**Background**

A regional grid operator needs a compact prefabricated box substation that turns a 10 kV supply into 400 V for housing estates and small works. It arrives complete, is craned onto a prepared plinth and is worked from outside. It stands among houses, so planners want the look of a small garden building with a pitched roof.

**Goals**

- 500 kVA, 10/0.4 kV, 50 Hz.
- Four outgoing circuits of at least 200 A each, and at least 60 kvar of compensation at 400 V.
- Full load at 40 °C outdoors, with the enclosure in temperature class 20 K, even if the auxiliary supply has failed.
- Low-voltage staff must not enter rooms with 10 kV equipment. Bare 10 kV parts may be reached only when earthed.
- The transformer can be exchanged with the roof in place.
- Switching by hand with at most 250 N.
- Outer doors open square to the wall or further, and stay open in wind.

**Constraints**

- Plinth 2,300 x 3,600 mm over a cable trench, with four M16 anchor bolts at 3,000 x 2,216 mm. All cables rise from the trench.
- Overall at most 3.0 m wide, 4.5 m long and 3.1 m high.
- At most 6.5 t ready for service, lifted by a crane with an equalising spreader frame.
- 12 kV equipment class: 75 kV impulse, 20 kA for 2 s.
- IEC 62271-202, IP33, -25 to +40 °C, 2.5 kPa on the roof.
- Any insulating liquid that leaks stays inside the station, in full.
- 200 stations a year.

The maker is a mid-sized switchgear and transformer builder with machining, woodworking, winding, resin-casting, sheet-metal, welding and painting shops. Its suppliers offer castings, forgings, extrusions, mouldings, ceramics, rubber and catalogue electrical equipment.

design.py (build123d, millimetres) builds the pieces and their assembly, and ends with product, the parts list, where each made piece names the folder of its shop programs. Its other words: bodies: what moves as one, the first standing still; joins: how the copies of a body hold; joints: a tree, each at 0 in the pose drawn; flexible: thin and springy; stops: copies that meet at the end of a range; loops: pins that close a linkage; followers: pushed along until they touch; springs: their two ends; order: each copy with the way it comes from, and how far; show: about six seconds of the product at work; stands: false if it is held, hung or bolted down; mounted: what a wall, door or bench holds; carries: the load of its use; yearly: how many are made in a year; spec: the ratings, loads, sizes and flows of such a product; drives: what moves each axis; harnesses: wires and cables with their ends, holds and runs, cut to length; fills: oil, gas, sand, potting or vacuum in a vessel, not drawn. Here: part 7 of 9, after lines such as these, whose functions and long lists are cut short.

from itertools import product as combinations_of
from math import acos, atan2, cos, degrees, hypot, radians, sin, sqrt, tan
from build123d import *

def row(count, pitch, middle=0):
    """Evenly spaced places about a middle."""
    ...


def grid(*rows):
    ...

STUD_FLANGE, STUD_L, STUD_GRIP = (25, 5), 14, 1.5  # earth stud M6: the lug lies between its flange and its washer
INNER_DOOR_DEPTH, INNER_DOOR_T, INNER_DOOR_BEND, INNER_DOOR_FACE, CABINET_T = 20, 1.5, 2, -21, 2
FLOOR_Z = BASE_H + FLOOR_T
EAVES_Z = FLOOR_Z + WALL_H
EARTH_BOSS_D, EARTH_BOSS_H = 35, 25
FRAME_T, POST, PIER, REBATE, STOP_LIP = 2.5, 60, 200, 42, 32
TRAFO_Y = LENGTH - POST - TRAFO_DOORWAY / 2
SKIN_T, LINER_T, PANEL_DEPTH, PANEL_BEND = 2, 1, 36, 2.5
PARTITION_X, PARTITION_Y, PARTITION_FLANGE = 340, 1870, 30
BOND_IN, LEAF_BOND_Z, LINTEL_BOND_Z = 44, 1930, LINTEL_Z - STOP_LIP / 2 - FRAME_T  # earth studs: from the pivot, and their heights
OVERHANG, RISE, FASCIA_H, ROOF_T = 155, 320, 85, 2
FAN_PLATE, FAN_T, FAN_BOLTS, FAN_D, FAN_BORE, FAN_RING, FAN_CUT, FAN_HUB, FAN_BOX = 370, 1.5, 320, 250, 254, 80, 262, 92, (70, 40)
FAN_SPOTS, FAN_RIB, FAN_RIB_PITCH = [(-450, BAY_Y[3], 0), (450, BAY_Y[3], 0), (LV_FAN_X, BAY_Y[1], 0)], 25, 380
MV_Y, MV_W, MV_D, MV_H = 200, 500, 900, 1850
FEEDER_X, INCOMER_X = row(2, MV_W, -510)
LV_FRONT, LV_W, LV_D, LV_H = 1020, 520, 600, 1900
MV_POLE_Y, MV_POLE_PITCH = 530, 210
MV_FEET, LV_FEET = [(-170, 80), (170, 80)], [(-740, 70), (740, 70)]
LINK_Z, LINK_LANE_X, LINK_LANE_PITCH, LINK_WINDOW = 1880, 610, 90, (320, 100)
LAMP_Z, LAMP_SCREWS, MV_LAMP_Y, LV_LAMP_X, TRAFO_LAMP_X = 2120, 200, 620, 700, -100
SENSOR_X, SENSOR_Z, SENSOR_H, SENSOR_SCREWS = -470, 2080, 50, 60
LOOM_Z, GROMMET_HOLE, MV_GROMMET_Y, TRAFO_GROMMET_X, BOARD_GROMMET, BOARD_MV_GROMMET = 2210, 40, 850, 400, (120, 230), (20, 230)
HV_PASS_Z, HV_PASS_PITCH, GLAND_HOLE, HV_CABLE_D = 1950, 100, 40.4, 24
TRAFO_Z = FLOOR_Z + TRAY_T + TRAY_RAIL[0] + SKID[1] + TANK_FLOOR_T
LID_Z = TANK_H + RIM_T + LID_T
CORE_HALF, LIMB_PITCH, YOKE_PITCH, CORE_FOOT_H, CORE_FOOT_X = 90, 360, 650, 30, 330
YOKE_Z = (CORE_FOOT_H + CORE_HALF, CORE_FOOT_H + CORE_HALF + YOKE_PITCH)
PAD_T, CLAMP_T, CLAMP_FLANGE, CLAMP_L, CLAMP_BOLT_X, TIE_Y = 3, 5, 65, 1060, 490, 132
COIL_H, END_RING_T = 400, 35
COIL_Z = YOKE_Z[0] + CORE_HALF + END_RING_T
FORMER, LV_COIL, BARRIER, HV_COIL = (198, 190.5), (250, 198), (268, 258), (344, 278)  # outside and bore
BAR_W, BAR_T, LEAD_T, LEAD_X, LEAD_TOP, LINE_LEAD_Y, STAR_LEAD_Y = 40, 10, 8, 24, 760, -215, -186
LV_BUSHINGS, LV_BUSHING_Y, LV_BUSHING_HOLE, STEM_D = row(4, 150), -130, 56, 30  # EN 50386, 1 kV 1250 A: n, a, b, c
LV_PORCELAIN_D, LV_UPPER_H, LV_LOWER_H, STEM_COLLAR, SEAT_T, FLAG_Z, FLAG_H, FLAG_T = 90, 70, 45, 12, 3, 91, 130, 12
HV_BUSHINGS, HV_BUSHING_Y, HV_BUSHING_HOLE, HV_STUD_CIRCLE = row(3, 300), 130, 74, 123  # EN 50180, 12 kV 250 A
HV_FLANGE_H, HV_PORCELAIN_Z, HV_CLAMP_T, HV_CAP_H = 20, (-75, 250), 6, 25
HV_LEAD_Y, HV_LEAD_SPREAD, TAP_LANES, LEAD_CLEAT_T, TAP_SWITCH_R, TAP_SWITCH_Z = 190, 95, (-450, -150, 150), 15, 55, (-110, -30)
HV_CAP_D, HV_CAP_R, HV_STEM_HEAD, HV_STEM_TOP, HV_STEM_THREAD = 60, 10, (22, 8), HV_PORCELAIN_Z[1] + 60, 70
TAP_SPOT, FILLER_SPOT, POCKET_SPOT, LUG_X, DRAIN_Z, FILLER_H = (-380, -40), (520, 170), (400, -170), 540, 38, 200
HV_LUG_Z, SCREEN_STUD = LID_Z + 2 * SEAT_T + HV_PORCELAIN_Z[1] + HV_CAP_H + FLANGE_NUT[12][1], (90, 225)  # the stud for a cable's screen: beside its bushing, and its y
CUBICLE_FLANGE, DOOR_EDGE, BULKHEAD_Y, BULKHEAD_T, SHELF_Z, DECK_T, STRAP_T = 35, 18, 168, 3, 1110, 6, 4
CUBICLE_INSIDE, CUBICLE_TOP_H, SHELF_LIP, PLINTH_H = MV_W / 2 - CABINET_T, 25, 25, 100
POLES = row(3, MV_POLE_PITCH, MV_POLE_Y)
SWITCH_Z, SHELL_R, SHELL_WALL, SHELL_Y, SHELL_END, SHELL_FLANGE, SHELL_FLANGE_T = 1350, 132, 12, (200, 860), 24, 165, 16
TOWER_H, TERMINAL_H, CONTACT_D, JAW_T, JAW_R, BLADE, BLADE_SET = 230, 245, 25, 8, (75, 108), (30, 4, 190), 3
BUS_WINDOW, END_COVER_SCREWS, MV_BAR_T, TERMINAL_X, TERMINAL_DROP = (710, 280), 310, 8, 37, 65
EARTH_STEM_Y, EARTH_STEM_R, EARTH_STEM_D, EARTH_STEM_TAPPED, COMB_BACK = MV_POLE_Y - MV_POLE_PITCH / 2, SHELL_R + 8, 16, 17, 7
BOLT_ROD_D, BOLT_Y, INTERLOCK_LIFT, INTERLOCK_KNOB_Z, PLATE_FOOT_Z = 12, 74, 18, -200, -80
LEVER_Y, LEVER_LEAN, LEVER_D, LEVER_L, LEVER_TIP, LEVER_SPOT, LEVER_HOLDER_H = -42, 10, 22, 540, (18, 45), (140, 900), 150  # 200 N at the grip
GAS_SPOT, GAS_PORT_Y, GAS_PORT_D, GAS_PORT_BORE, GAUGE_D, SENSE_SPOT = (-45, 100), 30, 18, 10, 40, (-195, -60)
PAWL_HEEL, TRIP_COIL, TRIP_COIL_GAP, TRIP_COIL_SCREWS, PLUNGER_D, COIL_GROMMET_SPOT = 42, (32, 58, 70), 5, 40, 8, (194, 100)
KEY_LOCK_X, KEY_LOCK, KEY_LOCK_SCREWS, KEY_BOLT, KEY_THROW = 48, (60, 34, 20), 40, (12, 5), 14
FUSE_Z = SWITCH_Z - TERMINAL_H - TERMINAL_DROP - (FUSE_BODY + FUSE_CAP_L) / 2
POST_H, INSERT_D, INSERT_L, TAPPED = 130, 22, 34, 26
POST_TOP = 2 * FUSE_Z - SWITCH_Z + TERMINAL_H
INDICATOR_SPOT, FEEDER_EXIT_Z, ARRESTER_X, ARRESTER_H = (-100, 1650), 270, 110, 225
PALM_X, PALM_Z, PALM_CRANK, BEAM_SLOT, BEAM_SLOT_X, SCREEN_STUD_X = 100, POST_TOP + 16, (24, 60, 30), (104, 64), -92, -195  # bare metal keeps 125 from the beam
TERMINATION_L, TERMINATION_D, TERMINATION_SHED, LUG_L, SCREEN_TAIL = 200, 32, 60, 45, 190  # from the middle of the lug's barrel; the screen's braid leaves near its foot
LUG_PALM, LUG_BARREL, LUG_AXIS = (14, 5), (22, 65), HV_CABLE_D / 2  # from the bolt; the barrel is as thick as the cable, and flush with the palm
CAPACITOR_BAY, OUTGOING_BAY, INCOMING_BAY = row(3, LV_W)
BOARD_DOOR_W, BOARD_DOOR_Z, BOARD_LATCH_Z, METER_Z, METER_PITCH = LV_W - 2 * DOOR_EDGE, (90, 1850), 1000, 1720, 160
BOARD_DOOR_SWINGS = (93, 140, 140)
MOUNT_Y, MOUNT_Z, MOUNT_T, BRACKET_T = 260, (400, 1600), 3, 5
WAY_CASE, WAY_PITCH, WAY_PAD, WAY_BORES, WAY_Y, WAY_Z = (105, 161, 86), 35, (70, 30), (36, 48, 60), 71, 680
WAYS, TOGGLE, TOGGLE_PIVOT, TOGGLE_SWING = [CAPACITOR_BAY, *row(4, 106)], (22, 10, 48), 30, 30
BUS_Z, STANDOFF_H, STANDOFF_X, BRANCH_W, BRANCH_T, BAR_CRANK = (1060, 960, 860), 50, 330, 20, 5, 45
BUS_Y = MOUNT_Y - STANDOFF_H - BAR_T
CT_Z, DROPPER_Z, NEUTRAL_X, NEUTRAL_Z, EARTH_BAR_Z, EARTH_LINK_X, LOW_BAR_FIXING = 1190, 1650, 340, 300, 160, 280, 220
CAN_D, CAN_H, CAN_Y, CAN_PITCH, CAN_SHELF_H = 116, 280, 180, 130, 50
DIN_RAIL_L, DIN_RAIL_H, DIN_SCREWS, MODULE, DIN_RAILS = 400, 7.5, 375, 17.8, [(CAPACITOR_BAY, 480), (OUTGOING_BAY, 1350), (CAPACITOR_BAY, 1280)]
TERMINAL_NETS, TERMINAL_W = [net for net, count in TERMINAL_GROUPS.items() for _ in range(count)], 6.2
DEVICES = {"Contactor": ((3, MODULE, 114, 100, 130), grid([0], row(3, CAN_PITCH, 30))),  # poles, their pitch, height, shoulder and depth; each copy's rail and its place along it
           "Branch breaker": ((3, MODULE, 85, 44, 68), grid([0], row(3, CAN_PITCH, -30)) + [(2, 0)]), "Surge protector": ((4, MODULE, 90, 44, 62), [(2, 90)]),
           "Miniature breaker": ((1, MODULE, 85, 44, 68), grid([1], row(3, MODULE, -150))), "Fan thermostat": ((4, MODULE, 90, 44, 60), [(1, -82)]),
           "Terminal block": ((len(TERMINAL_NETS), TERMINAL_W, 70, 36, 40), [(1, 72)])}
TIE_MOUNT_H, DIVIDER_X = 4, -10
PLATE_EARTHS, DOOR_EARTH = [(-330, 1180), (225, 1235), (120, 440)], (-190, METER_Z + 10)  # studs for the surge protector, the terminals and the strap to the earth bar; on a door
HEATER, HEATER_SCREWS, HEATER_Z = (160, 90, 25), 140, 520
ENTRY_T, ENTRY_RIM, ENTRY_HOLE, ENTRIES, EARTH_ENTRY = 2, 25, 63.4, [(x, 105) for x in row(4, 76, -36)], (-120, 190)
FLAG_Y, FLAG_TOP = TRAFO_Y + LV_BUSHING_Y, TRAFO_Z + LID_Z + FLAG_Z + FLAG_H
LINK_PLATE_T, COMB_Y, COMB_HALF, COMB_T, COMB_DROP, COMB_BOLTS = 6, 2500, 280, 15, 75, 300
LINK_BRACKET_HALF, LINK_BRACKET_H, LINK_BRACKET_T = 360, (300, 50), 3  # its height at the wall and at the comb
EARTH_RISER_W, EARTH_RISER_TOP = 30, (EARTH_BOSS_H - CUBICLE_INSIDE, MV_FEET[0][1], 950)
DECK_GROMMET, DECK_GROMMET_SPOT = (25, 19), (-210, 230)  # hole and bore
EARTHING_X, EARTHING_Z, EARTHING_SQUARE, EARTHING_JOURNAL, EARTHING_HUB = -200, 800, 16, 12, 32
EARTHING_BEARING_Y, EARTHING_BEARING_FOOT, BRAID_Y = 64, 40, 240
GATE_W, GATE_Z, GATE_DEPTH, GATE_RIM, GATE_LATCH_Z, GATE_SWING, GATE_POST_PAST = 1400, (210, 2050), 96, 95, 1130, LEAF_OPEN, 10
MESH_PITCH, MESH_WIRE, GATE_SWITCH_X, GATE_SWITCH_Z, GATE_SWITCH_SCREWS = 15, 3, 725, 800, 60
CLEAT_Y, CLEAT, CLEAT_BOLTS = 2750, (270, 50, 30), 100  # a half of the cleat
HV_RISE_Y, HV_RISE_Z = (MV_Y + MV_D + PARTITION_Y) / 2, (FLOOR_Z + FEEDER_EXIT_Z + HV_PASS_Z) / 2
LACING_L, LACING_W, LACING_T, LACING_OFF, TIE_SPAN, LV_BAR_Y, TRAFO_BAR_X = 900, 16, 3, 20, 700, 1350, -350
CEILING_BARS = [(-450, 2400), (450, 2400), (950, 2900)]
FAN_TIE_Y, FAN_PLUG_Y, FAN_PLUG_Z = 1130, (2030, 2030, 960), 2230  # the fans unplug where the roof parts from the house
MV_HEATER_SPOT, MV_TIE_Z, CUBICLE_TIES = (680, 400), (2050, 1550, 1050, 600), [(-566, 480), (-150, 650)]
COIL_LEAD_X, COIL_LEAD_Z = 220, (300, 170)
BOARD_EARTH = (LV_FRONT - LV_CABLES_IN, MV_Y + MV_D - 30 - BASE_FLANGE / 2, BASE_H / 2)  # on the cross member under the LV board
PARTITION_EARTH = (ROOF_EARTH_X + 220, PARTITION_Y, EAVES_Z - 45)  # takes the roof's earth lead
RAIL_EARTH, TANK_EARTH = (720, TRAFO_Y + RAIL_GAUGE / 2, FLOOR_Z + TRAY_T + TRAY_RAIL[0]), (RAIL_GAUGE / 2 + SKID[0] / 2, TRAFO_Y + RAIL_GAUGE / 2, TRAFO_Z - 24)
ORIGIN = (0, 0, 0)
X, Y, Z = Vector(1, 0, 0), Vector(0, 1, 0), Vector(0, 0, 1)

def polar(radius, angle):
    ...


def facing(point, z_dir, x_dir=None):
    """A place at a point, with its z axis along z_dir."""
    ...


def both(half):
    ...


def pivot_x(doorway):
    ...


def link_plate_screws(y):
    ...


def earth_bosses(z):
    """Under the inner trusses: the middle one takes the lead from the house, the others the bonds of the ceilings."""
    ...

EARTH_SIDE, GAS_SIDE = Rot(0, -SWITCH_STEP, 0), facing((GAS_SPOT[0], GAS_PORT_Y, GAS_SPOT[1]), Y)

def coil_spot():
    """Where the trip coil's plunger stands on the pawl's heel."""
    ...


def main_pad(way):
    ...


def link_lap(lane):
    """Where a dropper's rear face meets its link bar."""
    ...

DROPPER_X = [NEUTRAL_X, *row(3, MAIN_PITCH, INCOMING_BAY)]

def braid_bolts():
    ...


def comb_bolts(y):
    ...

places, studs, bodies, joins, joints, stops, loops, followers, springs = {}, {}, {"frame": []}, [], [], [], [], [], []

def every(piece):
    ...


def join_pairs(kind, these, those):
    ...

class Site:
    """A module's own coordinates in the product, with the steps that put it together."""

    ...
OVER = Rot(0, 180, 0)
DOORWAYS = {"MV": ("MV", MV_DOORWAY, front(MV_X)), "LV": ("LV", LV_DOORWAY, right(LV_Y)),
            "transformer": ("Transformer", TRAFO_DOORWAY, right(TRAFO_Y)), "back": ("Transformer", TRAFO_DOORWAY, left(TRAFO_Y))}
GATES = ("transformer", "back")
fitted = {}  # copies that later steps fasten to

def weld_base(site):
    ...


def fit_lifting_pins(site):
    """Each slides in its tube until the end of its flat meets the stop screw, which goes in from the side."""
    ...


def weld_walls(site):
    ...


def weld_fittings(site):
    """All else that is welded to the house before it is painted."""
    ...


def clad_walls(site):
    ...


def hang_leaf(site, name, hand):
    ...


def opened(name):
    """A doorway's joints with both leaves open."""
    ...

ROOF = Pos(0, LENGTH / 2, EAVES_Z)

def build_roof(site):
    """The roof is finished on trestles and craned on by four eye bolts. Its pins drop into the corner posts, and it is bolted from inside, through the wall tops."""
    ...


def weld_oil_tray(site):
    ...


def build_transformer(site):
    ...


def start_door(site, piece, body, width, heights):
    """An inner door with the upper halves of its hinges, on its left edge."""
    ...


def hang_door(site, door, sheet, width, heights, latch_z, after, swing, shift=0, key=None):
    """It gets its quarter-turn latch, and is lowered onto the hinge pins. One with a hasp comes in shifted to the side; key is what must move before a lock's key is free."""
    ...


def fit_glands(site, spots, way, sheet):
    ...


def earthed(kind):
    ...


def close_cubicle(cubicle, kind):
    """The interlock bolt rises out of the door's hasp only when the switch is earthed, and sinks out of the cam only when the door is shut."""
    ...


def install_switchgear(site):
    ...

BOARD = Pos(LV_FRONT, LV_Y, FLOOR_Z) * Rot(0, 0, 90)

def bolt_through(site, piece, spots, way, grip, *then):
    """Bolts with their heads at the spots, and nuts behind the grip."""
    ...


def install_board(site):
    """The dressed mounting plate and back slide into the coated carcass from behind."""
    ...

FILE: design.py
def link_transformer(site):
    face = PARTITION_Y + SKIN_T
    site.fit("Link plate", (0, face, 0), Y * 50)
    site.fasten("Long sheet screw", link_plate_screws(face + LINK_PLATE_T), Y)
    for lane, phase in enumerate("NABC"):
        site.fit(f"Link {phase}", (0, 0, LINK_Z), Y * 700)
        y, z = link_lap(lane)
        bolt_through(site.within(BOARD), "Bolt M12x40", [(DROPPER_X[lane], y - BAR_T, z)], -Y, 2 * BAR_T, X * (sum(DROPPER_X[:2]) / 2 - DROPPER_X[lane]), -Z * 80)
    site.fit("Link comb", (0, COMB_Y, 0), -Z * 60, Y * 200)
    site.fasten("Bolt M6x16", comb_bolts(COMB_Y - LINK_BRACKET_T), -Y)
    site.fit("Flexible link", [(x + FLAG_T / 2, FLAG_Y, 0) for x in LV_BUSHINGS], X * 30)
    for z in braid_bolts():
        bolt_through(site, "Bolt M12x40", [(x + FLAG_T / 2 + BAR_T, FLAG_Y, z) for x in LV_BUSHINGS], X, BAR_T + (BAR_T if z == LINK_Z else FLAG_T), -Y * 60)


def close_board(site):
    board = site.within(BOARD)
    meters = {"Capacitor": ("Power factor controller", 1), "Incoming": ("Panel meter", 2)}
    for kind, x, post, swing in zip(("Capacitor", "Outgoing", "Incoming"), row(3, LV_W), fitted["board posts"], BOARD_DOOR_SWINGS):
        bay = board.within(Pos(x, 0, 0))
        door, sheet = start_door(bay, f"{kind} door", f"{kind.lower()} door", BOARD_DOOR_W, BOARD_DOOR_Z)
        if kind in meters:
            piece, count = meters[kind]
            door.stud(door.body, (DOOR_EARTH[0], INNER_DOOR_FACE + INNER_DOOR_T, DOOR_EARTH[1]), Y, sheet)
            door.fasten(piece, [(at, INNER_DOOR_FACE, METER_Z) for at in row(count, METER_PITCH)], -Y, 80, snap=sheet)
            wall, face = (every("Board divider")[-1], DIVIDER_X) if x > 0 else (post, 0)
            fitted[kind, "post"] = bay.fasten("Tie mount", [(face + CABINET_T - LV_W / 2, 40, METER_Z - 480)], X, 80, glue=[wall])
            fitted[kind, "door"] = door.fasten("Tie mount", [(75 - LV_W / 2, INNER_DOOR_FACE + INNER_DOOR_T, METER_Z - 120)], Y, glue=sheet)
        hang_door(bay, door, sheet, BOARD_DOOR_W, BOARD_DOOR_Z, BOARD_LATCH_Z, opened("LV"), swing)

def terminate_cables(site):
    """Each end of a 10 kV cable inside the station gets its termination before the lug is bolted on."""
    for phase, y, x in zip("CBA", POLES, reversed(HV_BUSHINGS)):
        lugs = {"feeder": facing((FEEDER_X + PALM_X, MV_Y + y, FLOOR_Z + PALM_Z), -Z),
                "incomer": facing((INCOMER_X - TERMINAL_X - MV_BAR_T, MV_Y + y, FLOOR_Z + SWITCH_Z - TERMINAL_H - TERMINAL_DROP), -Z, -X),
                "transformer": facing((x, TRAFO_Y + HV_BUSHING_Y, TRAFO_Z + HV_LUG_Z), Y, Z)}
        ways = ((-Z * (LUG_L + TERMINATION_L + 20), -Y * MV_D), (-X * 70, -Y * MV_D), (Z * 150,))
        for (kind, spot), way in zip(lugs.items(), ways):
            kit, seat = site.aside(spot), site.within(spot)
            barrel = kit.fit("Cable lug", ORIGIN)
            fitted[kind, phase] = barrel + kit.fit("Cable termination", (LUG_AXIS, 0, 0), Z * 60, press=barrel)
            site.bring(f"{kind} termination {phase}", kit, *way)
            if kind == "transformer":
                seat.fasten("Nut M12", [X * LUG_PALM[1]], X)
            else:
                bolt_through(seat, "Bolt M12x30", [X * LUG_PALM[1]], X, LUG_PALM[1] + MV_BAR_T)


def close_switchgear(site):
    for kind, x in (("feeder", FEEDER_X), ("incomer", INCOMER_X)):
        close_cubicle(site.within(Pos(x, MV_Y, FLOOR_Z)), kind)
    site.fit("Operating lever", (PARTITION_X - 28, *LEVER_SPOT), Z * 220, rests=fitted["lever holder"])


def fit_out_rooms(site):
    for name in GATES:
        fit_gate_switch(site, name)
    wall = site.within(facing((PARTITION_X, *MV_HEATER_SPOT), -X))
    wall.fit("Cabinet heater", ORIGIN, Z * 60)
    wall.fasten("Sheet screw", [(x, 0, 3) for x in both(HEATER_SCREWS / 2)], Z)
    fitted["wall ties"] = site.fasten("Tie mount", grid([PARTITION_X], [MV_GROMMET_Y], MV_TIE_Z), -X, glue=fitted["long partition"])
    fitted["roof ties"] = site.fasten("Tie mount", [(*spot, FLOOR_Z + MV_H) for spot in CUBICLE_TIES], Z)
    join_pairs("glue", fitted["roof ties"], every("Cubicle roof"))
    site.fasten("Grommet", [(PARTITION_X, MV_GROMMET_Y, LOOM_Z)], -X, snap=fitted["long partition"])
    site.fasten("Grommet", [(TRAFO_GROMMET_X, PARTITION_Y, LOOM_Z)], -Y, snap=fitted["LV partition"])
    fitted["wall glands"] = fit_glands(site, [(x, PARTITION_Y, HV_PASS_Z) for x in row(3, HV_PASS_PITCH, FEEDER_X)], -Y, SKIN_T)
    for piece, turn in (("Cable cleat half", OVER), ("Cable cleat cap", Location())):
        site.fit(piece, Pos(FEEDER_X, CLEAT_Y, HV_PASS_Z) * turn, Z * 50)
    site.fasten("Cleat bolt", [(x, CLEAT_Y, HV_PASS_Z - CLEAT[2] - FRAME_T) for x in row(2, CLEAT_BOLTS, FEEDER_X)], -Z, 90)
    for spot, way in (((PARTITION_X, MV_LAMP_Y), -X), ((LV_LAMP_X, PARTITION_Y), -Y), ((TRAFO_LAMP_X, PARTITION_Y + SKIN_T), Y)):
        wall = site.within(facing((*spot, LAMP_Z), way))
        wall.fit("Room lamp", ORIGIN, Z * 60)
        wall.fasten("Long sheet screw", [(x, 0, 5) for x in both(LAMP_SCREWS / 2)], Z, 60)
    wall = site.within(facing((SENSOR_X, PARTITION_Y + SKIN_T, SENSOR_Z), Y))
    wall.fit("Room sensor", ORIGIN, Z * 60)
    wall.fasten("Long sheet screw", [(x, 0, 5) for x in both(SENSOR_SCREWS / 2)], Z, 60)


def fit_gate_switch(site, name):
    wall, middle = site.within(DOORWAYS[name][-1]), sum(GATE_Z) / 2
    seat = wall.within(facing((GATE_SWITCH_X, GATE_DEPTH + CABINET_T, middle + GATE_SWITCH_Z), Y))
    seat.fit("Gate switch", ORIGIN, Z * 40)
    seat.fasten("Long sheet screw", [(0, y, 5) for y in both(GATE_SWITCH_SCREWS / 2)], Z)
    fitted[name, "tie"] = wall.fasten("Tie mount", [(GATE_SWITCH_X - 25, GATE_DEPTH + CABINET_T, GATE_Z[1] - 5)], Y, glue=fitted[name, "gate posts"][1:])


def hang_gate(site, name):
    wall, middle = site.within(DOORWAYS[name][-1]), sum(GATE_Z) / 2
    face = wall.within(Pos(0, GATE_DEPTH, 0))
    gate, frame = start_door(face, "Gate frame", f"{name} gate", GATE_W, GATE_Z)
    gate.fit("Gate mesh", (0, INNER_DOOR_FACE + INNER_DOOR_T, middle), Y * 40, weld=frame)
    gate.stud(gate.body, (BOND_IN - GATE_W / 2, INNER_DOOR_FACE, GATE_Z[1] - GATE_RIM / 2), -Y, frame)
    key = {**earthed("feeder"), "feeder interlock": INTERLOCK_LIFT, "gate key": KEY_THROW}
    hang_door(face, gate, frame, GATE_W, GATE_Z, GATE_LATCH_Z, opened(name) | key, GATE_SWING, key=key)


station = Site()
for stage in (weld_base, weld_oil_tray, weld_walls, weld_fittings, clad_walls, fit_lifting_pins, build_transformer, install_switchgear, terminate_cables,
              install_board, link_transformer, close_board, fit_out_rooms, close_switchgear):
    stage(station)
for doorway_name in DOORWAYS:
    if doorway_name in GATES:
        hang_gate(station, doorway_name)
    for leaf_hand in both(1):
        hang_leaf(station, doorway_name, leaf_hand)
build_roof(station)


# ---- Wiring

FEEDER, INCOMER = (Site(Pos(x, MV_Y, FLOOR_Z)) for x in (FEEDER_X, INCOMER_X))
CUBICLES = {"feeder": FEEDER, "incomer": INCOMER}
TANK, SWITCHBOARD = Site(Pos(0, TRAFO_Y, TRAFO_Z)), Site(BOARD)
PHASE_COLOURS, INSTRUMENT_LOOM_Z = ("brown", "black", "grey"), BUS_Z[0] + 42
FAN_AMPS, FAN_CABLE_DROP, LAMP_LEAD = 0.25, LACING_OFF + 4, LAMP_SCREWS / 2 - 12
FREE_LENGTHS = {
    "Arrester earth": [380, 380, 675],
    "Arrester lead A": [400],
    "Arrester lead B": [400],
    "Arrester lead C": [400],
    "Auxiliary feed 1": [450],
    "Auxiliary feed 2": [555],
    "Auxiliary feed 3": [655],
    "Auxiliary neutral": [695],
    "Board earth": [1130],
    "Capacitor feed 1": [170],
    "Capacitor feed 2": [155],
    "Capacitor feed 3": [155],
    "Contactor feed 1": [110],
    "Contactor feed 2": [110],
    "Contactor feed 3": [110],
    "Control link": [200],
    "Core earth": [190],
    "Delta finish A": [395, 135],
    "Delta finish B": [435, 135],
    "Delta finish C": [260, 515, 135],
    "Delta start A": [355, 135],
    "Delta start B": [315, 135],
    "Delta start C": [355, 135],
    "Earthing switch lead": [220],
    "Fan cable 1": [330, 285, 285, 130],
    "Fan cable 2": [330, 285, 285, 130],
    "Fan cable 3": [210, 135],
    "Fan link": [80],
    "HV cable A": [78, 360, 1015, 1015, 920, 1155, 78],
    "HV cable B": [78, 570, 1015, 1015, 920, 1510, 78],
    "HV cable C": [78, 800, 1015, 1015, 920, 1915, 78],
    "Heater link": [155],
    "Instruments": [275, 315, 440, 125, 580, 540, 415, 125, 155, 280, 150, 325, 380, 135, 170, 260, 225, 310, 105, 375, 140, 545],
    "Lamp link": [195],
    "MV services": [1270, 520, 515, 465, 230, 210, 630, 515, 445, 138, 260],
    "Meter link": [130],
    "Plate earth": [490],
    "Roof earth": [210],
    "Room services": [585, 560, 515, 240, 420, 365, 365, 470, 98, 340, 445, 155, 82, 260, 340, 520, 775, 515, 340, 98, 605, 185, 920],
    "Screen earth of feeder A": [115],
    "Screen earth of feeder B": [115],
    "Screen earth of feeder C": [115],
    "Screen earth of incomer A": [345],
    "Screen earth of incomer B": [345],
    "Screen earth of incomer C": [345],
    "Screen earth of transformer A": [370],
    "Screen earth of transformer B": [370],
    "Screen earth of transformer C": [370],
    "Step feed 1": [430],
    "Step feed 2": [365],
    "Step feed 3": [405],
    "Supply cable A": [122, 915, 78],
    "Supply cable B": [122, 915, 78],
    "Supply cable C": [122, 915, 78],
    "Surge earth": [95],
    "Surge lead 1": [175],
    "Surge lead 2": [290],
    "Surge lead 3": [395],
    "Surge link": [116],
    "Switch earth 1": [720],
    "Switch earth 2": [720],
    "Tank earth": [400],
    "Taps A": [465, 230],
    "Taps B": [475, 355],
    "Taps C": [490, 335, 345],
    "Terminal earth": [130],
    "Thermostat feed": [80],
    "Thermostat neutral": [195],
    "Voltage sensing 1": [125, 220, 220, 230, 125, 215, 125, 125, 270],
    "Voltage sensing 2": [125, 220, 220, 230, 125, 215, 125, 125, 270],
    **{f"Bond of {name} {side} door": [250] for name in DOORWAYS for side in ("left", "right")},
    **{f"Bond of {name} ceiling": [155] for name in ("front", "rear")},
    **{f"Bond of {name} gate": [170] for name in GATES},
    **{f"Bond of {kind} door": [380] for kind in CUBICLES},
}
harnesses = []


def wire_end(site, on, by, at, out, **more):
    return {"on": on, "by": by, "at": site.point(at), "out": site.way(out.normalized()), **more}


def lug(site, at, out):
    """A cable lug under the bolt or nut that stands at a point."""
    for piece in (p for p in places if p.startswith(("Bolt M", "Nut M"))):
        for name, place in zip(every(piece), places[piece]):
            if (place.position - Vector(site.point(at))).length < 0.1:
                return wire_end(site, name, "ring " + piece.split()[1].split("x")[0], at, out, row=Site(place).way(Z))


def site_of(copy):
    piece = copy.rpartition("-")[0]
    return Site(places[piece][every(piece).index(copy)])


def on_stud(site, name, out):
    """A cable lug on the flange of an earth stud."""
    stud = site_of(studs[name])
    return {"on": studs[name], "by": "ring M6", "at": stud.point(Z * STUD_FLANGE[1]), "out": site.way(out.normalized()), "row": stud.way(Z)}


def held(site, by, at, along):
    return {"by": by, "at": site.point(at), "along": site.way(along)}


def loom(name, after, ends, holds, runs, cover=None, **conductors):
    """A harness. Each run lists ends and holds by name, and between them the points that the fitter leads it by."""
    lengths, laid = iter(FREE_LENGTHS.get(name, [])), []
    for *items, last in runs:
        via = [step for item in items for step in ((item, next(lengths, 0)) if isinstance(item, str) else (item,))] + [last]
        laid.append({"via": via, "cover": cover} if cover else via)
    harnesses.append({"name": name, "after": after, "ends": ends, "holds": holds, "runs": laid, **conductors})


def lay(name, start, way, finish, after, **conductors):
    """A harness of one run; way lists its holds and points."""
    holds, via = {}, []
    for item in way:
        if isinstance(item, dict):
            holds[f"hold {len(holds) + 1}"] = item
        via.append(f"hold {len(holds)}" if isinstance(item, dict) else item)
    loom(name, after, {"start": start, "finish": finish}, holds, [["start", *via, "finish"]], **conductors)


def terminal(piece, copy, way, pole=None, last=None):
    """One terminal of a device on a rail, those up to a last, or its whole row; way is 1 on top and -1 below."""
    (poles, pitch, height, shoulder, _), spots = DEVICES[piece]
    rail, x = spots[copy - 1]
    middle, z = DIN_RAILS[rail]
    used = row(poles, pitch)[pole - 1:last or pole] if pole else [0]
    at = (middle + x + sum(used) / len(used), MOUNT_Y - DIN_RAIL_H - shoulder / 2, z + way * height / 2)
    return wire_end(SWITCHBOARD, f"{piece}-{copy}", "ferrule", at, Z * way, row=SWITCHBOARD.way(X), pitch=pitch)


class Clamps:
    """Gives each wire of one harness a clamp of its own on one side of the terminal block."""
    taken = set()

    def __init__(self, way):
        self.way, self.poles = way, []

    def __call__(self, net):
        pole = next(k for k, name in enumerate(TERMINAL_NETS, 1) if name == net and (k, self.way) not in self.taken)
        self.taken.add((pole, self.way))
        self.poles.append(pole)
        return str(pole)

    def end(self):
        pins = {str(pole): terminal("Terminal block", 1, self.way, pole)["at"] for pole in sorted(self.poles)}
        return terminal("Terminal block", 1, self.way, min(self.poles), max(self.poles)) | {"pins": pins}

    def cable(self, unit, live, amps):
        return {"kind": "3x1.5 cable", "from": "block", "to": unit, "cores": [[live, self(live), "1", "brown", amps], ["N", self("N"), "2", "blue", amps], ["PE", self("PE"), "3", "green-yellow"]]}


def clamp(net, way=-1):
    return terminal("Terminal block", 1, way, int(Clamps(way)(net)))


def tied(mount, radius, along=Z):
    """A bundle on an adhesive mount."""
    return {"tie": mount, "at": site_of(mount).point((0, 0, TIE_MOUNT_H + radius)), "along": list(along)}


def wire(net, size, amps=0):
    return {"wires": [[net, "start.1", "finish.1", size, *([amps] if amps else [])]]}


def hv_cable(net):
    return {"cables": [{"kind": "1x35 12 kV screened cable", "d": HV_CABLE_D, "from": "start", "to": "finish", "cores": [[net, "1", "1", "red", 29]]}]}


def terminated(kind, phase):
    _, sleeve = fitted[kind, phase]
    return held(site_of(sleeve), sleeve, Z * (LUG_L + TERMINATION_L / 2), Z)


def lugged(kind, phase):
    """The lug and its sleeve go on after the cable is pulled through its glands."""
    barrel, _ = fitted[kind, phase]
    return wire_end(site_of(barrel), barrel, "screw", (LUG_AXIS, 0, LUG_BARREL[1]), Z, fitted_in_place=True)


def lay_screen_earths():
    """The copper screen of each 10 kV cable is earthed at every termination."""
    for kind, phase in grid(("feeder", "incomer", "transformer"), "ABC"):
        (_, sleeve), (side, out) = fitted[kind, phase], (-X, Z) if kind == "transformer" else (X, -X)
        tail = wire_end(site_of(sleeve), sleeve, "lead", side * TERMINATION_D / 2 + Z * (LUG_L + SCREEN_TAIL), side)
        stud = on_stud(site_of(sleeve), f"{kind} {phase}", out)
        lay(f"Screen earth of {kind} {phase}", tail, [], stud, "@transformer termination A", **wire("PE", "16 mm2 flex green-yellow"))


def lay_hv_cables():
    for k, (phase, y, x) in enumerate(zip("CBA", POLES, row(3, HV_PASS_PITCH))):
        bushing, lane = HV_BUSHINGS[2 - k], FEEDER_X + x
        way = [terminated("feeder", phase), FEEDER.point((PALM_X + LUG_AXIS, y, PALM_Z - LUG_L - TERMINATION_L)),
               held(FEEDER, fitted["feeder glands"][k], (x, MV_D + 14, FEEDER_EXIT_Z), Y),
               [lane, HV_RISE_Y - 55, FLOOR_Z + FEEDER_EXIT_Z + 200],
               {"tie": "Cable stay-1", "at": [lane, HV_RISE_Y, HV_RISE_Z], "along": [0, 0, 1]},
               [lane, HV_RISE_Y + 55, HV_PASS_Z - 200],
               held(station, fitted["wall glands"][k], (lane, PARTITION_Y - 12, HV_PASS_Z), Y),
               held(station, "Cable cleat half-1", (lane, CLEAT_Y, HV_PASS_Z), Y),
               [(lane + bushing) / 2, CLEAT_Y + 720 - 70 * k, HV_PASS_Z - 170],
               terminated("transformer", phase)]
        lay(f"HV cable {phase}", lugged("feeder", phase), way, lugged("transformer", phase), "Cable cleat cap-1", **hv_cable(f"HV {phase}"))
        trench = {"by": "open", "at": INCOMER.point((0, y, 15 - FLOOR_Z)), "out": [0, 0, 1]}
        lay(f"Supply cable {phase}", trench, [held(INCOMER, fitted["supply glands"][k], (0, y, 14), Z), INCOMER.point((BEAM_SLOT_X + HV_CABLE_D, y, POST_TOP - POST_H)), terminated("incomer", phase)],
            lugged("incomer", phase), "@transformer termination A", **hv_cable(f"incoming {phase}"))
        arrester = wire_end(INCOMER, f"Surge arrester-{k + 1}", "ring M10", (ARRESTER_X, y, POST_TOP - POST_H + ARRESTER_H), -X, row=[0, 0, 1])
        lay(f"Arrester lead {phase}", lug(INCOMER, (0, y, SWITCH_Z - TERMINAL_H - MV_BAR_T), X), [INCOMER.point((ARRESTER_X / 2, y, FUSE_Z + 50))], arrester, "Surge arrester-3", **wire(f"incoming {phase}", "16 mm2 black"))


def lay_voltage_sensing():
    """From the screens that are cast into the lower shell round each cable contact to the lamps on the front."""
    x, z = SENSE_SPOT
    for k, (kind, cubicle) in enumerate(CUBICLES.items(), 1):
        axis, out = cubicle.within(Pos(0, 0, SWITCH_Z)), (-X).rotate(Axis.Y, -30)
        ends = {f"L{n}": wire_end(axis, f"Lower switch shell-{k}", "spade 4.8", out * SHELL_R + Y * y, out) for n, y in enumerate(POLES, 1)}
        ends["lamps"] = wire_end(cubicle, f"Voltage indicator-{k}", "ferrule", (INDICATOR_SPOT[0], 60 - CABINET_T, INDICATOR_SPOT[1]), Y, row=[1, 0, 0], pitch=7.5)
        holds = {f"deck {n}": {**held(axis, "tape", (x, y - 70, -SHELL_FLANGE_T - DECK_T - 3), -Y), "on": f"Switch deck-{k}"} for n, y in enumerate(POLES, 1)}
        holds |= {f"wall {n}": {**held(axis, "tape", (x, BULKHEAD_Y - 3, z + 120 * n), Z), "on": f"Bulkhead-{k}"} for n in (1, 2)}
        ends["earth"] = on_stud(axis, f"{kind} indicator", -X - Z)
        runs = [["L3", "deck 3", "deck 2", "deck 1", axis.point((x, BULKHEAD_Y, z)), "wall 1", "wall 2", "lamps"], ["L2", "deck 2"], ["L1", "deck 1"], ["earth", "wall 2"]]
        wires = [[f"sense {k} L{n}", f"L{n}.1", f"lamps.{n}", f"0.5 mm2 {colour}", 0.001] for n, colour in enumerate(PHASE_COLOURS, 1)]
        loom(f"Voltage sensing {k}", f"@{kind} plate", ends, holds, runs, "sleeve", wires=[*wires, ["PE", "earth.1", "lamps.4", "1.5 mm2 green-yellow"]])


def cleated(x):
    return {**held(TANK, "tape", (x, HV_LEAD_Y, YOKE_Z[1] + CORE_HALF + LEAD_CLEAT_T / 2), Z), "on": "Lead cleat-1"}


def winding_end(coil, angle, z, rise=0, **more):
    out = Vector(*polar(1, angle))
    return wire_end(TANK, f"HV winding-{coil + 1}", "lead", out * HV_COIL[0] / 2 + ((coil - 1) * LIMB_PITCH, 0, z), out + Z * rise, **more)


def lay_delta():
    """Each HV bushing takes the start of its own winding and the finish of the next."""
    stem_foot = LID_Z + SEAT_T + HV_PORCELAIN_Z[0] - HV_STEM_HEAD[1] / 2
    for k, (phase, x) in enumerate(zip("ABC", HV_BUSHINGS)):
        turn = 1 if k < 2 else -1
        for kind, coil, z, side in (("start", k, COIL_Z + COIL_H - 40, 1), ("finish", (k + 1) % 3, COIL_Z + COIL_H - 140 + 30 * turn, -1)):
            arrives, lane = Vector(*polar(1, 90 + 60 * side * turn)), x - side * turn * HV_LEAD_SPREAD
            way = [TANK.point((lane, HV_LEAD_Y, YOKE_Z[1] - CORE_HALF)), cleated(lane)]
            if abs(coil - k) == 2:
                way.insert(0, {**held(TANK, "tape", (0, HV_COIL[0] / 2 + 3, z), X), "on": "HV winding-2"})
            stem = wire_end(TANK, f"HV stem-{k + 1}", "solder", arrives * HV_STEM_HEAD[0] / 2 + (x, HV_BUSHING_Y, stem_foot), arrives)
            lay(f"Delta {kind} {phase}", winding_end(coil, 90 + 45 * turn, z), way, stem, "@lid", **wire(f"HV {phase}", "6 mm2 brown", 17))


def lay_taps():
    """Six taps, 27 turns apart, leave the break in the middle of each HV winding; the switch bridges two of them."""
    over = YOKE_Z[1] + CORE_HALF + LEAD_CLEAT_T
    for k, (phase, lane, leaves, arrives) in enumerate(zip("ABC", TAP_LANES, (115, 115, 125), (115, 45, 5))):
        out, pins = Vector(*polar(1, arrives)), {"row": [0, 0, 1], "pitch": 10}
        way = [TANK.point((lane, HV_LEAD_Y, YOKE_Z[1] - CORE_HALF)), cleated(lane), TANK.point((lane, CORE_HALF, over + 55))]
        if phase == "C":
            way.append({**held(TANK, "tape", (0, 0, over + 8), -X), "on": "Lead cleat-1"})
        switch = wire_end(TANK, "Tap switch-1", "solder", out * TAP_SWITCH_R + (*TAP_SPOT, LID_Z + sum(TAP_SWITCH_Z) / 2), out, **pins)
        lay(f"Taps {phase}", winding_end(k, leaves, COIL_Z + COIL_H / 2 - 20, 2, row=TANK.way(Vector(*polar(1, leaves + 90))), pitch=6), way, switch, "@lid", cover="brown tape",
            wires=[[f"tap {phase}{n}", f"start.{n}", f"finish.{n}", "6 mm2 brown", 17] for n in range(1, 7)])
    yoke = wire_end(TANK, "Core yoke-2", "solder", (LIMB_PITCH / 2 + 110, 0, YOKE_Z[1] + CORE_HALF), Z)
    lay("Core earth", yoke, [], lug(TANK, (LIMB_PITCH / 2, TIE_Y, over), X - 2 * Y), "@lid", **wire("PE", "6 mm2 green-yellow"))


def lay_earths():
    bond = wire("PE", "35 mm2 green-yellow")
    for k, (kind, cubicle) in enumerate(CUBICLES.items()):
        axis = cubicle.within(Pos(0, 0, SWITCH_Z))
        way = [cubicle.point((*DECK_GROMMET_SPOT, z)) for z in (SWITCH_Z + 10, SWITCH_Z - 50, SHELF_Z - 20)]
        lay(f"Switch earth {k + 1}", lug(axis.within(EARTH_SIDE), (0, EARTH_STEM_Y, EARTH_STEM_R), -Y), way, lug(cubicle, X * BRANCH_T + EARTH_RISER_TOP, Y + Z / 2),
            f"@{kind} plate", **wire("PE", "70 mm2 green-yellow"))
    lay("Earthing switch lead", lug(FEEDER, (EARTHING_X, BRAID_Y, EARTHING_Z + EARTHING_SQUARE / 2), -Y), [], lug(FEEDER, X * BRANCH_T + EARTH_RISER_TOP, Y / 2 - Z),
        "Pivot screw-2", **wire("PE", "25 mm2 flex green-yellow"))
    ends = {f"arrester {k}": lug(INCOMER, (ARRESTER_X, y, POST_TOP - POST_H - BULKHEAD_T), X) for k, y in enumerate(reversed(POLES), 1)}
    ends["bar"] = lug(INCOMER, (*MV_FEET[1], CABINET_T + BRANCH_T), Y)
    chain = list(zip(ends, list(ends)[1:]))
    dips = [INCOMER.point((MV_FEET[1][0] + 20, y - MV_POLE_PITCH / 2, POST_TOP - POST_H - 110)) for y in reversed(POLES[1:])]  # under the beams' flanges
    dips.append(INCOMER.point((MV_FEET[1][0] + 20, POLES[0], (POST_TOP - POST_H) / 2)))
    loom("Arrester earth", "HV fuse-3", ends, {}, [[a, dip, b] for (a, b), dip in zip(chain, dips)], wires=[["PE", f"{a}.1", f"{b}.1", "16 mm2 green-yellow"] for a, b in chain])
    lay("Tank earth", lug(station, X * EARTH_BOSS_H + TANK_EARTH, Y), [], lug(station, Z * EARTH_BOSS_H + RAIL_EARTH, Y), "HV fuse-1", **bond)
    x, y = EARTH_ENTRY
    way = [(x, y + 150, 110), (x, y + 10, 45), (x, y, 0), (x + 25, y + 70, -70), (0, y + 220, -65)]
    lay("Board earth", lug(SWITCHBOARD, (-LOW_BAR_FIXING, LV_D - BRANCH_T, EARTH_BAR_Z), X - Z), [SWITCHBOARD.point(p) for p in way],
        lug(station, -Y * EARTH_BOSS_H + BOARD_EARTH, -X), "Link plate-1", **wire("PE", "95 mm2 green-yellow"))
    lay("Surge earth", terminal("Surge protector", 1, -1, 4), [], on_stud(SWITCHBOARD, "surge protector", -X), "@mounting plate", **wire("PE", "10 mm2 green-yellow"))
    lay("Terminal earth", clamp("PE"), [], on_stud(SWITCHBOARD, "terminals", -X), "@mounting plate", **wire("PE", "2.5 mm2 green-yellow"))
    lay("Plate earth", on_stud(SWITCHBOARD, "mounting plate", X), [SWITCHBOARD.point((LOW_BAR_FIXING, LV_D - 180, NEUTRAL_Z))],
        lug(SWITCHBOARD, (LOW_BAR_FIXING, LV_D - BRANCH_T, EARTH_BAR_Z), Z - X), "@board back", **wire("PE", "16 mm2 green-yellow"))


def lay_door_bonds():
    """A flexible lead bridges the pivots of each leaf, gate and cable door, along their axis."""
    bond = wire("PE", "6 mm2 flex green-yellow")
    for name, (_, doorway, place) in DOORWAYS.items():
        wall = Site(place)
        for side, hand in zip(("left", "right"), both(1)):
            door, bight = f"{name} {side} door", (hand * (pivot_x(doorway) - 2 * BOND_IN), REBATE + 10, (LEAF_BOND_Z + LINTEL_BOND_Z) / 2)
            lay(f"Bond of {door}", on_stud(wall, f"{name} {side} jamb", -Z), [wall.point(bight)], on_stud(wall, door, Z), "@" + door, **bond)
        if name in GATES:
            lay(f"Bond of {name} gate", on_stud(wall, f"{name} left jamb", X - Z), [], on_stud(wall, f"{name} gate", Z), f"@{name} gate", **bond)
    for kind, cubicle in CUBICLES.items():
        bar, door = Vector(*MV_FEET[0], CABINET_T + BRANCH_T), f"{kind} door"
        lay(f"Bond of {door}", lug(cubicle, bar, X), [cubicle.point(bar + (50, -20, PLINTH_H))], on_stud(cubicle, door, -Z), "@" + door, **bond)


def three_phases(net, amps=34):
    return {"wires": [[f"{net} L{pole}", f"start.{pole}", f"finish.{pole}", f"16 mm2 {colour}", amps] for pole, colour in enumerate(PHASE_COLOURS, 1)]}


def lay_capacitor_wires():
    along = SWITCHBOARD.way(X)
    for step, x in enumerate(row(3, CAN_PITCH, CAPACITOR_BAY), 1):
        pads = wire_end(SWITCHBOARD, "Way breaker-1", "ferrule", (CAPACITOR_BAY, WAY_Y - WAY_BORES[step - 1], WAY_Z - WAY_CASE[1] / 2), -Z, row=along, pitch=WAY_PITCH)
        can = wire_end(SWITCHBOARD, f"Power capacitor-{step}", "ferrule", (x, CAN_Y - 20, CAN_SHELF_H + CAN_H + 18), -Y, row=along, pitch=15)
        inlet = terminal("Branch breaker", step, -1)
        ahead = [SWITCHBOARD.point((x - 30, MOUNT_Y - 110, DIN_RAILS[0][1] - drop)) for drop in (0, 70)]
        lay(f"Step feed {step}", pads, ahead, inlet, "Terminal block-1", **three_phases("bank"))
        lay(f"Contactor feed {step}", terminal("Branch breaker", step, 1), [], terminal("Contactor", step, 1), "Terminal block-1", **three_phases(f"branch {step}"))
        lay(f"Capacitor feed {step}", terminal("Contactor", step, -1), [SWITCHBOARD.point((x, CAN_Y - 50, CAN_SHELF_H + CAN_H + 60))], can, "@mounting plate", **three_phases(f"step {step}"))


def lay_board_wires():
    at, rail_z, last = SWITCHBOARD.point, DIN_RAILS[1][1], "Terminal block-1"
    for pole, (colour, z, shift) in enumerate(zip(PHASE_COLOURS, BUS_Z, row(3, WAY_PITCH)), 1):
        taps = [lug(SWITCHBOARD, (way + shift, BUS_Y - BRANCH_T, z), Z) for way in WAYS[:2]]
        _, x = DEVICES["Miniature breaker"][1][pole - 1]
        surge, feed = ([at((way + shift, BUS_Y - 35, BUS_Z[0]))] if pole > 1 else [] for way in WAYS[:2])  # clear of the bars above
        lay(f"Surge lead {pole}", taps[0], surge, terminal("Branch breaker", 4, -1, pole), last, **wire(f"L{pole}", f"16 mm2 {colour}", 1))
        lay(f"Auxiliary feed {pole}", taps[1], [*feed, at((x, BUS_Y - 35, rail_z)), at((x, BUS_Y, rail_z + 85))], terminal("Miniature breaker", pole, 1), last, **wire(f"L{pole}", f"6 mm2 {colour}", 6))
    lay("Surge link", terminal("Branch breaker", 4, 1), [], terminal("Surge protector", 1, 1, 1, 3), last, **three_phases("surge", 1))
    links = [("Thermostat feed", ("Miniature breaker", 1, -1), terminal("Fan thermostat", 1, -1, 1), "L cooling"), ("Fan link", ("Fan thermostat", 1, -1, 2), None, "L fans"),
             ("Thermostat neutral", ("Fan thermostat", 1, -1, 3), None, "N"), ("Lamp link", ("Miniature breaker", 2, -1), None, "L lamps"),
             ("Control link", ("Miniature breaker", 3, -1), None, "L control"), ("Heater link", ("Fan thermostat", 1, -1, 4), None, "L heater"),
             ("Meter link", ("Fan thermostat", 1, -1, 1), None, "L cooling")]
    for name, start, finish, net in links:
        lay(name, terminal(*start), [], finish or clamp(net), last, **wire(net, "1.5 mm2 " + ("blue" if net == "N" else "brown"), 2))
    y, z = link_lap(0)
    lay("Auxiliary neutral", lug(SWITCHBOARD, (NEUTRAL_X, y - BAR_T, z), -X), [at((90, MOUNT_Y, MOUNT_Z[1] + 50))], clamp("N", 1), "Link comb-1", **wire("N", "4 mm2 blue", 6))

def lay_instruments():
    """Each door's loom crosses its hinge along the axis, between two adhesive mounts."""
    at, behind, clamps = SWITCHBOARD.point, INNER_DOOR_FACE + 60, Clamps(-1)

    def fed(net, to, *size):
        return [net, "block." + clamps(net), to, *size]

    def mount(spot, along):
        return {**held(SWITCHBOARD, "tape", spot, along), "on": "Mounting plate-1"}

    def plug(on, spot, out):
        return wire_end(SWITCHBOARD, on, "ferrule", spot, out, row=SWITCHBOARD.way(X), pitch=7.5)

    ends, holds, runs = {}, {"plate": mount((120, MOUNT_Y - 9, INSTRUMENT_LOOM_Z + 70), Z)}, []
    for bay, x in (("Incoming", INCOMING_BAY), ("Capacitor", CAPACITOR_BAY)):
        edge = x - LV_W / 2
        holds[f"{bay} plate"] = mount((edge + (60 if x > 0 else 400), MOUNT_Y - 9, INSTRUMENT_LOOM_Z), X)
        for place in ("post", "door"):
            holds[f"{bay} {place}"] = tied(fitted[bay, place][0], 8)
        ends[f"{bay} earth"] = on_stud(SWITCHBOARD, f"{bay.lower()} door", -Z)
        runs += [["plate", f"{bay} plate", f"{bay} post", at((edge + 70, 25, METER_Z - 300)), f"{bay} door"], [f"{bay} door", f"{bay} earth"]]
    ends["controller"] = plug("Power factor controller-1", (CAPACITOR_BAY, behind, METER_Z), Y)
    ends["volts"], ends["amps"] = (plug(f"Panel meter-{k}", (x, behind - 15, METER_Z - 45.5), -Z) for k, x in enumerate(row(2, METER_PITCH, INCOMING_BAY), 1))
    runs += [["block", "plate"], ["Capacitor door", "controller"], ["Incoming door", "volts"], ["Incoming door", "amps"]]
    wires = [fed(net, f"{unit}.{k}", f"1.5 mm2 {colour}", 0.5) for unit in ("controller", "volts") for k, (net, colour) in enumerate((("L control", "brown"), ("N", "blue")), 1)]
    wires += [fed("L cooling", "volts.3", "1.5 mm2 brown", 0.1), fed("L lamps", "volts.4", "1.5 mm2 brown", 0.1)]
    wires += [fed("PE", f"{bay} earth.1", "2.5 mm2 green-yellow") for bay in ("Incoming", "Capacitor")]
    ends["heater"] = wire_end(SWITCHBOARD, "Cabinet heater-1", "ferrule", (INCOMING_BAY - HEATER[0] / 2 + 20, MOUNT_Y - 12, HEATER_Z + 30), -X, row=[0, 0, 1], pitch=7.5)
    holds |= {f"heater {k}": mount((INCOMING_BAY - 135, MOUNT_Y - 5, z), Z) for k, z in enumerate((BUS_Z[2] - 50, WAY_Z), 1)}
    runs.append(["Incoming plate", "heater 1", "heater 2", "heater"])
    wires += [fed("L heater", "heater.1", "1.5 mm2 brown", 0.3), fed("N", "heater.2", "1.5 mm2 blue", 0.3), fed("PE", "heater.3", "1.5 mm2 green-yellow")]
    for k, (x, can) in enumerate(zip(DROPPER_X[1:], row(3, CAN_PITCH, CAPACITOR_BAY)), 1):
        ends[f"ct{k}"] = plug(f"Current transformer-{k}", (x, main_pad(1)[0] - BAR_T / 2 + 39, CT_Z), Y)
        ends[f"coil{k}"] = wire_end(SWITCHBOARD, f"Contactor-{k}", "ferrule", (can + 30 + MODULE, MOUNT_Y - 20, DIN_RAILS[0][1] + 57), Z, row=SWITCHBOARD.way(X), pitch=7.5)
        runs += [["Incoming plate", f"ct{k}"], ["coils", f"coil{k}"]]
        wires += [[f"CT{k} S1", f"ct{k}.1", f"amps.{2 * k - 1}", "2.5 mm2 black", 5], [f"CT{k} S2", f"ct{k}.2", f"amps.{2 * k}" if k > 1 else "controller.7", "2.5 mm2 black", 5],
                  [f"step {k}", f"controller.{k + 2}", f"coil{k}.1", "1.5 mm2 red", 0.1], fed("N", f"coil{k}.2", "1.5 mm2 blue", 0.1)]
    holds["coils"] = mount((CAPACITOR_BAY + 90, MOUNT_Y - 5, WAY_Z - 50), Z)
    loom("Instruments", "@incoming door", {"block": clamps.end(), **ends}, holds, runs + [["Capacitor plate", "coils"]], "ties", wires=wires + [["CT1 loop", "amps.2", "controller.6", "2.5 mm2 black", 5]])


def fan_plug(k, out, **more):
    """Half of the plug pair at which a fan's cable parts between roof and house."""
    return {"by": "M12 power 3", "at": [FAN_SPOTS[k][0], FAN_PLUG_Y[k], FAN_PLUG_Z], "out": list(out), "keyed": "alike: the fans share one circuit", **more}


def lay_roof_wires():
    roof = station.within(ROOF)
    cores = [["L fans", "1", "1", "brown", FAN_AMPS], ["N", "2", "2", "blue", FAN_AMPS], ["PE", "3", "3", "green-yellow"]]
    for k, (x, y, _) in enumerate(FAN_SPOTS):
        box = wire_end(roof, f"Roof fan-{k + 1}", "lead", (x, y - FAN_BOX[0] / 2, -FAN_CABLE_DROP), -Y)
        if y > 0:
            ties = [{"tie": fitted["ceiling bars"][k], "at": [x, at, EAVES_Z - FAN_CABLE_DROP], "along": [0, 1, 0]} for at in row(3, 75 - TIE_SPAN / 2, CEILING_BARS[k][1] + 75)]
        else:
            ties = [tied(fitted["fan tie"][0], 4, Y)]
        lay(f"Fan cable {k + 1}", box, ties, fan_plug(k, Y, mates=f"Room services.fan{k + 1}"), f"Roof fan-{k + 1}", cables=[{"kind": "3x1.5 cable", "from": "start", "to": "finish", "cores": cores}])
    front_boss, main_boss, rear_boss = earth_bosses(ROOF_T - EARTH_BOSS_H)
    for name, at, way in (("front", front_boss, Y), ("rear", rear_boss, -Y)):
        lay(f"Bond of {name} ceiling", lug(roof, at, way - X / 2), [], on_stud(roof, f"{name} ceiling", -way - X / 2), every("Bolt M12x20")[-1], **wire("PE", "16 mm2 flex green-yellow"))
    lay("Roof earth", lug(roof, main_boss, X), [], lug(station, -Y * EARTH_BOSS_H + PARTITION_EARTH, -X), "@roof", **wire("PE", "35 mm2 flex green-yellow"))


def lay_room_services():
    (lv_bar, cross_bar), ceiling, off = fitted["wall bars"], fitted["ceiling bars"], SKIN_T + LACING_OFF
    holds = {f"LV {k}": {"tie": lv_bar, "at": [PARTITION_X + off + 11, y, LOOM_Z], "along": [0, 1, 0]} for k, y in enumerate(row(2, TIE_SPAN - 200, LV_BAR_Y + 100), 1)}
    holds |= {f"cross {k}": {"tie": cross_bar, "at": [x, PARTITION_Y + off + 5, LOOM_Z], "along": [1, 0, 0]} for k, x in enumerate(row(3, -TIE_SPAN / 2, TRAFO_BAR_X), 1)}
    holds |= {f"ceiling {n}{k}": {"tie": bar, "at": [x, at, EAVES_Z - LACING_OFF - 6], "along": [0, 1, 0]} for n, bar, (x, y) in zip("bc", ceiling[1:], CEILING_BARS[1:]) for k, at in enumerate(row(2, TIE_SPAN - 200, y + 100), 1)}
    holds["fork"] = {"at": [TRAFO_GROMMET_X, PARTITION_Y + 60, LOOM_Z], "along": [0, 1, 0]}
    holds["riser"] = {"at": SWITCHBOARD.point((*BOARD_GROMMET, LV_H + 50)), "along": [0, 0, 1]}
    ends, clamps = {"thermostat": terminal("Fan thermostat", 1, 1, 3, 4)}, Clamps(1)
    ends["sensor"] = wire_end(station, "Room sensor-1", "lead", (SENSOR_X, PARTITION_Y + SKIN_T + 12, SENSOR_Z + SENSOR_H / 2), Z)
    ends["oil"] = wire_end(TANK, "Oil thermometer-1", "lead", (*POCKET_SPOT, LID_Z + 160), Z)
    for k, (spot, out) in enumerate((((LV_LAMP_X - LAMP_LEAD, PARTITION_Y - 22), -X), ((TRAFO_LAMP_X + LAMP_LEAD, PARTITION_Y + SKIN_T + 22), X)), 2):
        ends[f"lamp{k}"] = wire_end(station, f"Room lamp-{k}", "lead", (*spot, LAMP_Z), out)
    for k in (1, 2, 3):
        ends[f"fan{k}"] = fan_plug(k - 1, -Y, mates=f"Fan cable {k}.finish", fitted_in_place=True)
    for k, name in enumerate(GATES, 1):
        ends[f"gate{k}"] = wire_end(Site(DOORWAYS[name][-1]), f"Gate switch-{k}", "lead", (GATE_SWITCH_X - 25, GATE_DEPTH + 12, sum(GATE_Z) / 2 + GATE_SWITCH_Z + 20), Z)
        holds[f"post {k}"] = tied(fitted[name, "tie"][0], 4)
    runs = [["block", "riser", [PARTITION_X + 150, LV_BAR_Y - 300, LOOM_Z], "LV 1", "LV 2", "fork", "cross 1", "cross 2", "cross 3", "post 2", "gate2"],
            ["LV 2", "lamp2"], ["fork", "lamp3"],
            ["cross 2", "fan1"], ["fork", "fan2"], ["riser", "fan3"], ["fork", "ceiling b1", "ceiling b2"], ["ceiling b1", "ceiling c1", "ceiling c2", "post 1", "gate1"],
            ["thermostat", "riser"], ["cross 2", "sensor"], ["ceiling b2", "oil"]]
    cables = [clamps.cable(f"fan{k}", "L fans", FAN_AMPS) for k in (1, 2, 3)] + [clamps.cable(f"lamp{k}", "L lamps", 0.1) for k in (2, 3)]
    cables += [{"kind": "2x1.5 cable", "from": "block", "to": unit, "cores": [["L control", clamps("L control"), "1", "brown", 1.1], ["trip", clamps("trip"), "2", "red", 1.1]]} for unit in ("gate1", "gate2", "oil")]
    cables.append({"kind": "2x0.5 screened cable", "from": "thermostat", "to": "sensor", "cores": [["sensor +", "3", "1", "white", 0.01], ["sensor -", "4", "2", "brown", 0.01]]})
    loom("Room services", "@roof", {"block": clamps.end(), **ends}, holds, runs, "ties", cables=cables)


def lay_mv_services():
    """The MV room's lamp and heater, and the feeder switch's trip coil."""
    clamps, (y, z), coil = Clamps(1), MV_HEATER_SPOT, coil_spot() + Z * (SWITCH_Z + TRIP_COIL_GAP + TRIP_COIL[2])
    cables = [clamps.cable("lamp", "L lamps", 0.1), clamps.cable("heater", "L heater", 0.3), clamps.cable("coil", "trip", 1.1)]
    ends = {"block": clamps.end(), "lamp": wire_end(station, "Room lamp-1", "lead", (PARTITION_X - 22, MV_LAMP_Y + LAMP_LEAD, LAMP_Z), Y),
            "heater": wire_end(station, "Cabinet heater-2", "ferrule", (PARTITION_X - 12, y + HEATER[0] / 2 - 20, z + 30), Y, row=[0, 0, 1], pitch=7.5),
            "coil": wire_end(FEEDER, "Trip coil-1", "ferrule", coil, Z, row=[1, 0, 0], pitch=7.5)}
    holds = {f"wall {k}": tied(mount, 9 if k == 1 else 4) for k, mount in enumerate(fitted["wall ties"], 1)}
    holds |= {f"top {k}": tied(mount, 4, along) for k, (mount, along) in enumerate(zip(fitted["roof ties"], (Y, X)), 1)}
    holds |= {f"inner {k}": {**held(FEEDER, "tape", (COIL_LEAD_X, BULKHEAD_Y - 4, SWITCH_Z + up), Z), "on": "Bulkhead-1"} for k, up in enumerate(COIL_LEAD_Z, 1)}
    over = [SWITCHBOARD.point((*BOARD_MV_GROMMET, LV_H + up)) for up in (-60, 30)] + [[PARTITION_X + x, MV_GROMMET_Y, LOOM_Z] for x in (60, -20)]
    down = [FEEDER.point((*COIL_GROMMET_SPOT, MV_H + up)) for up in both(25)[::-1]]
    runs = [["block", *over, "wall 1", "wall 2", "wall 3", "wall 4", "heater"], ["wall 1", "lamp"], ["wall 1", "top 2", "top 1", *down, "inner 1", "inner 2", "coil"]]
    loom("MV services", "Room sensor-1", ends, holds, runs, "ties", cables=cables)


# Supplies and loads:
#   10 kV 29 A: supply cables, incomer switch, busbars, feeder switch, 50 A fuses, HV cables A to C, delta of the HV windings
#   400 V 722 A: star of the LV windings, flexible links, link bars, 800 A main breaker, busbars, four 250 A outgoing ways
#   400 V 103 A: capacitor breaker, step feeds, a 63 A branch breaker and a contactor for each of three 30 kvar capacitors
#   400 V surges: busbars, surge leads, the fourth 63 A branch breaker, surge protector
#   230 V 6 A: miniature breaker 1, thermostat, terminals, room services, plug pairs, fan cables 1 to 3, three 50 W fans, switched together by the room sensor; two 60 W heaters, in the LV board and the MV room, switched by humidity
#   230 V 6 A: miniature breaker 2, terminals, room and MV services, three 10 W lamps
#   230 V 6 A: miniature breaker 3, terminals, instruments (meters, controller, contactor coils); an open gate or hot oil feeds the trip coil by MV services, and the feeder switch cuts off the transformer, and the coil with it
#   400 V sensing: the terminals of the three miniature breakers, instruments, voltmeter
#   Earth: base, earth bar, mounting plate, surge protector, PE terminals, instrument doors, heaters, trip coil, fans and lamps; welded frame, bonds, eight leaves and two gates
#   Roof earth: LV partition, 35 mm2 lead, boss on the middle truss, welded shell; a 16 mm2 bond from a truss to each ceiling
#   MV earth: base, cubicle earth bars, earth contacts of both switches, earthing switch under the fuses, arresters, voltage indicators, cable doors, the cables' screens at all nine terminations
#   5 A: three current transformers, instruments, ammeter and controller
for circuit in (lay_hv_cables, lay_screen_earths, lay_voltage_sensing, lay_delta, lay_taps, lay_earths, lay_door_bonds, lay_capacitor_wires, lay_board_wires, lay_instruments,
                lay_roof_wires, lay_room_services, lay_mv_services):
    circuit()
